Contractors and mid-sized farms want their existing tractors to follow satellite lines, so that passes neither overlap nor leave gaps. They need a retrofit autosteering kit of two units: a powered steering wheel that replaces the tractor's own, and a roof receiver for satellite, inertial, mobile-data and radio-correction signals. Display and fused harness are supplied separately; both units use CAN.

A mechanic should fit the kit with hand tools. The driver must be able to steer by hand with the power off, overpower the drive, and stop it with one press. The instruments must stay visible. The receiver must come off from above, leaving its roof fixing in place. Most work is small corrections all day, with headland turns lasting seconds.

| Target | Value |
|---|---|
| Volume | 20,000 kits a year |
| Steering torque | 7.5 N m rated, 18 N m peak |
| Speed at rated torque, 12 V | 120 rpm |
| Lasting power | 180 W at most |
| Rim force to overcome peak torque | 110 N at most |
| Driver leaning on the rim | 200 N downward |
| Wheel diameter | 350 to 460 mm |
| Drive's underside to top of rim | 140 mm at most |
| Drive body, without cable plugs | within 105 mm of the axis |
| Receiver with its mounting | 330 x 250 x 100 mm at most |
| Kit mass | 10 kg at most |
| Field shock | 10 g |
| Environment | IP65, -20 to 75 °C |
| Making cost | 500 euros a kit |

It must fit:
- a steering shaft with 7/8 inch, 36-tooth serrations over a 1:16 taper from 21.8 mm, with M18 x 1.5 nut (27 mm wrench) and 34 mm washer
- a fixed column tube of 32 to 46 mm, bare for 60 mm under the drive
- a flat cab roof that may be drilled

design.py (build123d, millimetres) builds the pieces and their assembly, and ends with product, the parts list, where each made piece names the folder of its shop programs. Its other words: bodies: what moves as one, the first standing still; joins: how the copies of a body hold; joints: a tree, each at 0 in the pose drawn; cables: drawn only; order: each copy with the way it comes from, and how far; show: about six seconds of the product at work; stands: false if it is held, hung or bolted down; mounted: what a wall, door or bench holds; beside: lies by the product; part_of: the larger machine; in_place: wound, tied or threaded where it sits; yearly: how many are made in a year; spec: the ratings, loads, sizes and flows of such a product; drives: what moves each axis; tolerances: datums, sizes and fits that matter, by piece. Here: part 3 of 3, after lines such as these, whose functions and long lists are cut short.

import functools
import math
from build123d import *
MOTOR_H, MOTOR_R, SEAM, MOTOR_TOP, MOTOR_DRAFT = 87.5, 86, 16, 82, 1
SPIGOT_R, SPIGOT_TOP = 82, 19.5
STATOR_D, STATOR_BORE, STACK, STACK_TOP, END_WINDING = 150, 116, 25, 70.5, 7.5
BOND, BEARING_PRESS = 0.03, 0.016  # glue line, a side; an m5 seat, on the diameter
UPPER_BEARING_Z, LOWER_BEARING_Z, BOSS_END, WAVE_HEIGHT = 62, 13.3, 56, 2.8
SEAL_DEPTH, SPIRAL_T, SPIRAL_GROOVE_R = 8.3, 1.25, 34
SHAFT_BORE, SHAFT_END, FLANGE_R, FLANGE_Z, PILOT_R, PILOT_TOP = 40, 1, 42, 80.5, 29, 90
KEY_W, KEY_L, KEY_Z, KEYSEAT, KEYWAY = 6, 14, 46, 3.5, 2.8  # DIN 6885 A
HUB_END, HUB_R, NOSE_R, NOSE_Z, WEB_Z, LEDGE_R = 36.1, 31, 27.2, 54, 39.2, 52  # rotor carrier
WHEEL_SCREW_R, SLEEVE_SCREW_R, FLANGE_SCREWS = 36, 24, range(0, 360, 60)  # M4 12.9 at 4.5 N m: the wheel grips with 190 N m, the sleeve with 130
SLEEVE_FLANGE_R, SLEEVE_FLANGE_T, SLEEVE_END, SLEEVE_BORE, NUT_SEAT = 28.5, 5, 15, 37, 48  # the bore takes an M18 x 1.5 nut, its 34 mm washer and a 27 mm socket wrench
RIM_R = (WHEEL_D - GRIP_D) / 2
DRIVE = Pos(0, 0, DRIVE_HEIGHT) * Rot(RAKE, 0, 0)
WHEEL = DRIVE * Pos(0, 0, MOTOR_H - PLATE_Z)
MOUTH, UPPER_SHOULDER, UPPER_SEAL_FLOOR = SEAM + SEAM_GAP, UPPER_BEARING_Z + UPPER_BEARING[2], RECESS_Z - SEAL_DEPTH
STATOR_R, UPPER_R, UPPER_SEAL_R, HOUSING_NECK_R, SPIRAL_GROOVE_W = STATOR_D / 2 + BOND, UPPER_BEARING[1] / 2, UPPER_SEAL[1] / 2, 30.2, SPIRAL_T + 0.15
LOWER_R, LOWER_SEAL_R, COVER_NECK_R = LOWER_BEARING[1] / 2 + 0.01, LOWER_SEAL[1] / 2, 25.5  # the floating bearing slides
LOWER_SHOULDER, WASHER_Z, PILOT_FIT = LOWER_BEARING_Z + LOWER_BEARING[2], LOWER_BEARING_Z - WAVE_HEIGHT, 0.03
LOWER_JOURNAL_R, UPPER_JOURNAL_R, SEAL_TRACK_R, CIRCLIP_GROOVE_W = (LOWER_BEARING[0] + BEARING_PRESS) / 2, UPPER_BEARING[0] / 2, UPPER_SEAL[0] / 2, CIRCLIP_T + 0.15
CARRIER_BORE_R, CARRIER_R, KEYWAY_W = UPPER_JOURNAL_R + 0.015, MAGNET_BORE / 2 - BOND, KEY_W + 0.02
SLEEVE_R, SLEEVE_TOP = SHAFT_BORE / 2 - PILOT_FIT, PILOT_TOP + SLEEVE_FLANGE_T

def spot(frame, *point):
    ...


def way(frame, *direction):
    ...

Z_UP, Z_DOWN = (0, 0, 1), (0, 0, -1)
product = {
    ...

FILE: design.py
    "tolerances": {
        "Rotor shaft": {"general": "ISO 2768-mK", "datums": [[WHEEL_SCREW_R + 4, 0, MOTOR_H], [0, UPPER_JOURNAL_R, KEY_Z]], "features": [
            {"at": [0, LOWER_JOURNAL_R, LOWER_BEARING_Z], "size": "js5", "position": 0.02, "ra": 0.4}, {"at": [0, UPPER_JOURNAL_R + BEARING_PRESS / 2, UPPER_BEARING_Z + 3], "size": "js5", "ra": 0.4},
            {"at": [0, SEAL_TRACK_R, UPPER_SEAL_FLOOR + 2], "size": "h9", "position": 0.05, "ra": 0.4}, {"at": [0, UPPER_JOURNAL_R, KEY_Z], "size": "h6"},
            {"at": [0, SHAFT_BORE / 2, KEY_Z], "size": "H8", "position": 0.05}, {"at": [0, PILOT_R, MOTOR_H + 1], "size": "h9"}]},
        "Motor housing": {"general": "ISO 2768-mK", "features": [
            {"at": [UPPER_R, 0, UPPER_BEARING_Z + 3], "size": "JS7", "position": 0.03, "ra": 0.8}, {"at": [STATOR_R, 0, STACK_TOP - STACK / 2], "size": "H8", "position": 0.08},
            {"at": [0, SPIGOT_R, SPIGOT_TOP - 1], "size": "H7", "position": 0.03}, {"at": [UPPER_SEAL_R, 0, UPPER_SEAL_FLOOR + 3], "size": "H8", "position": 0.1}]},
        "End cover": {"general": "ISO 2768-mK", "features": [
            {"at": [0, SPIGOT_R - PILOT_FIT, SPIGOT_TOP - 2], "size": "h7"}, {"at": [LOWER_R, 0, LOWER_BEARING_Z + 3], "size": "H7", "position": 0.03, "ra": 0.8},
            {"at": [LOWER_SEAL_R, 0, SEAL_DEPTH / 2], "size": "H8", "position": 0.1}]},
        "Rotor carrier": {"general": "ISO 2768-mK", "features": [
            {"at": [0, CARRIER_BORE_R, KEY_Z], "size": "H7"}, {"at": [0, CARRIER_R, STACK_TOP - STACK / 2], "size": "h8", "position": 0.05}, {"at": [0, HUB_R - BOND, WEB_Z - 1], "size": "h8", "position": 0.1}]},
        "Splined sleeve": {"general": "ISO 2768-mK", "features": [{"at": [0, SLEEVE_R, NUT_SEAT], "size": "h8"}]},
    },
    "stands": False,
    "mounted": ["Clamp block-1", "Clamp block-2"],  # on the column tube; they take the torque, and the steering shaft carries the drive by its sleeve
    "beside": ["Platform-1"],
    "spec": {
        "grams": 9000,
        "volts": 12, "watts": 180, "ip": 65, "use": "vehicle, outdoor", "celsius": [-20, 75],
        "loads": [{"joint": "steering", "newton_metres": 18}, {"on": "Rim tube-1", "newtons": 200, "way": way(DRIVE, *Z_DOWN), "at": spot(WHEEL, 0, -RIM_R, 0)}],
    },
}
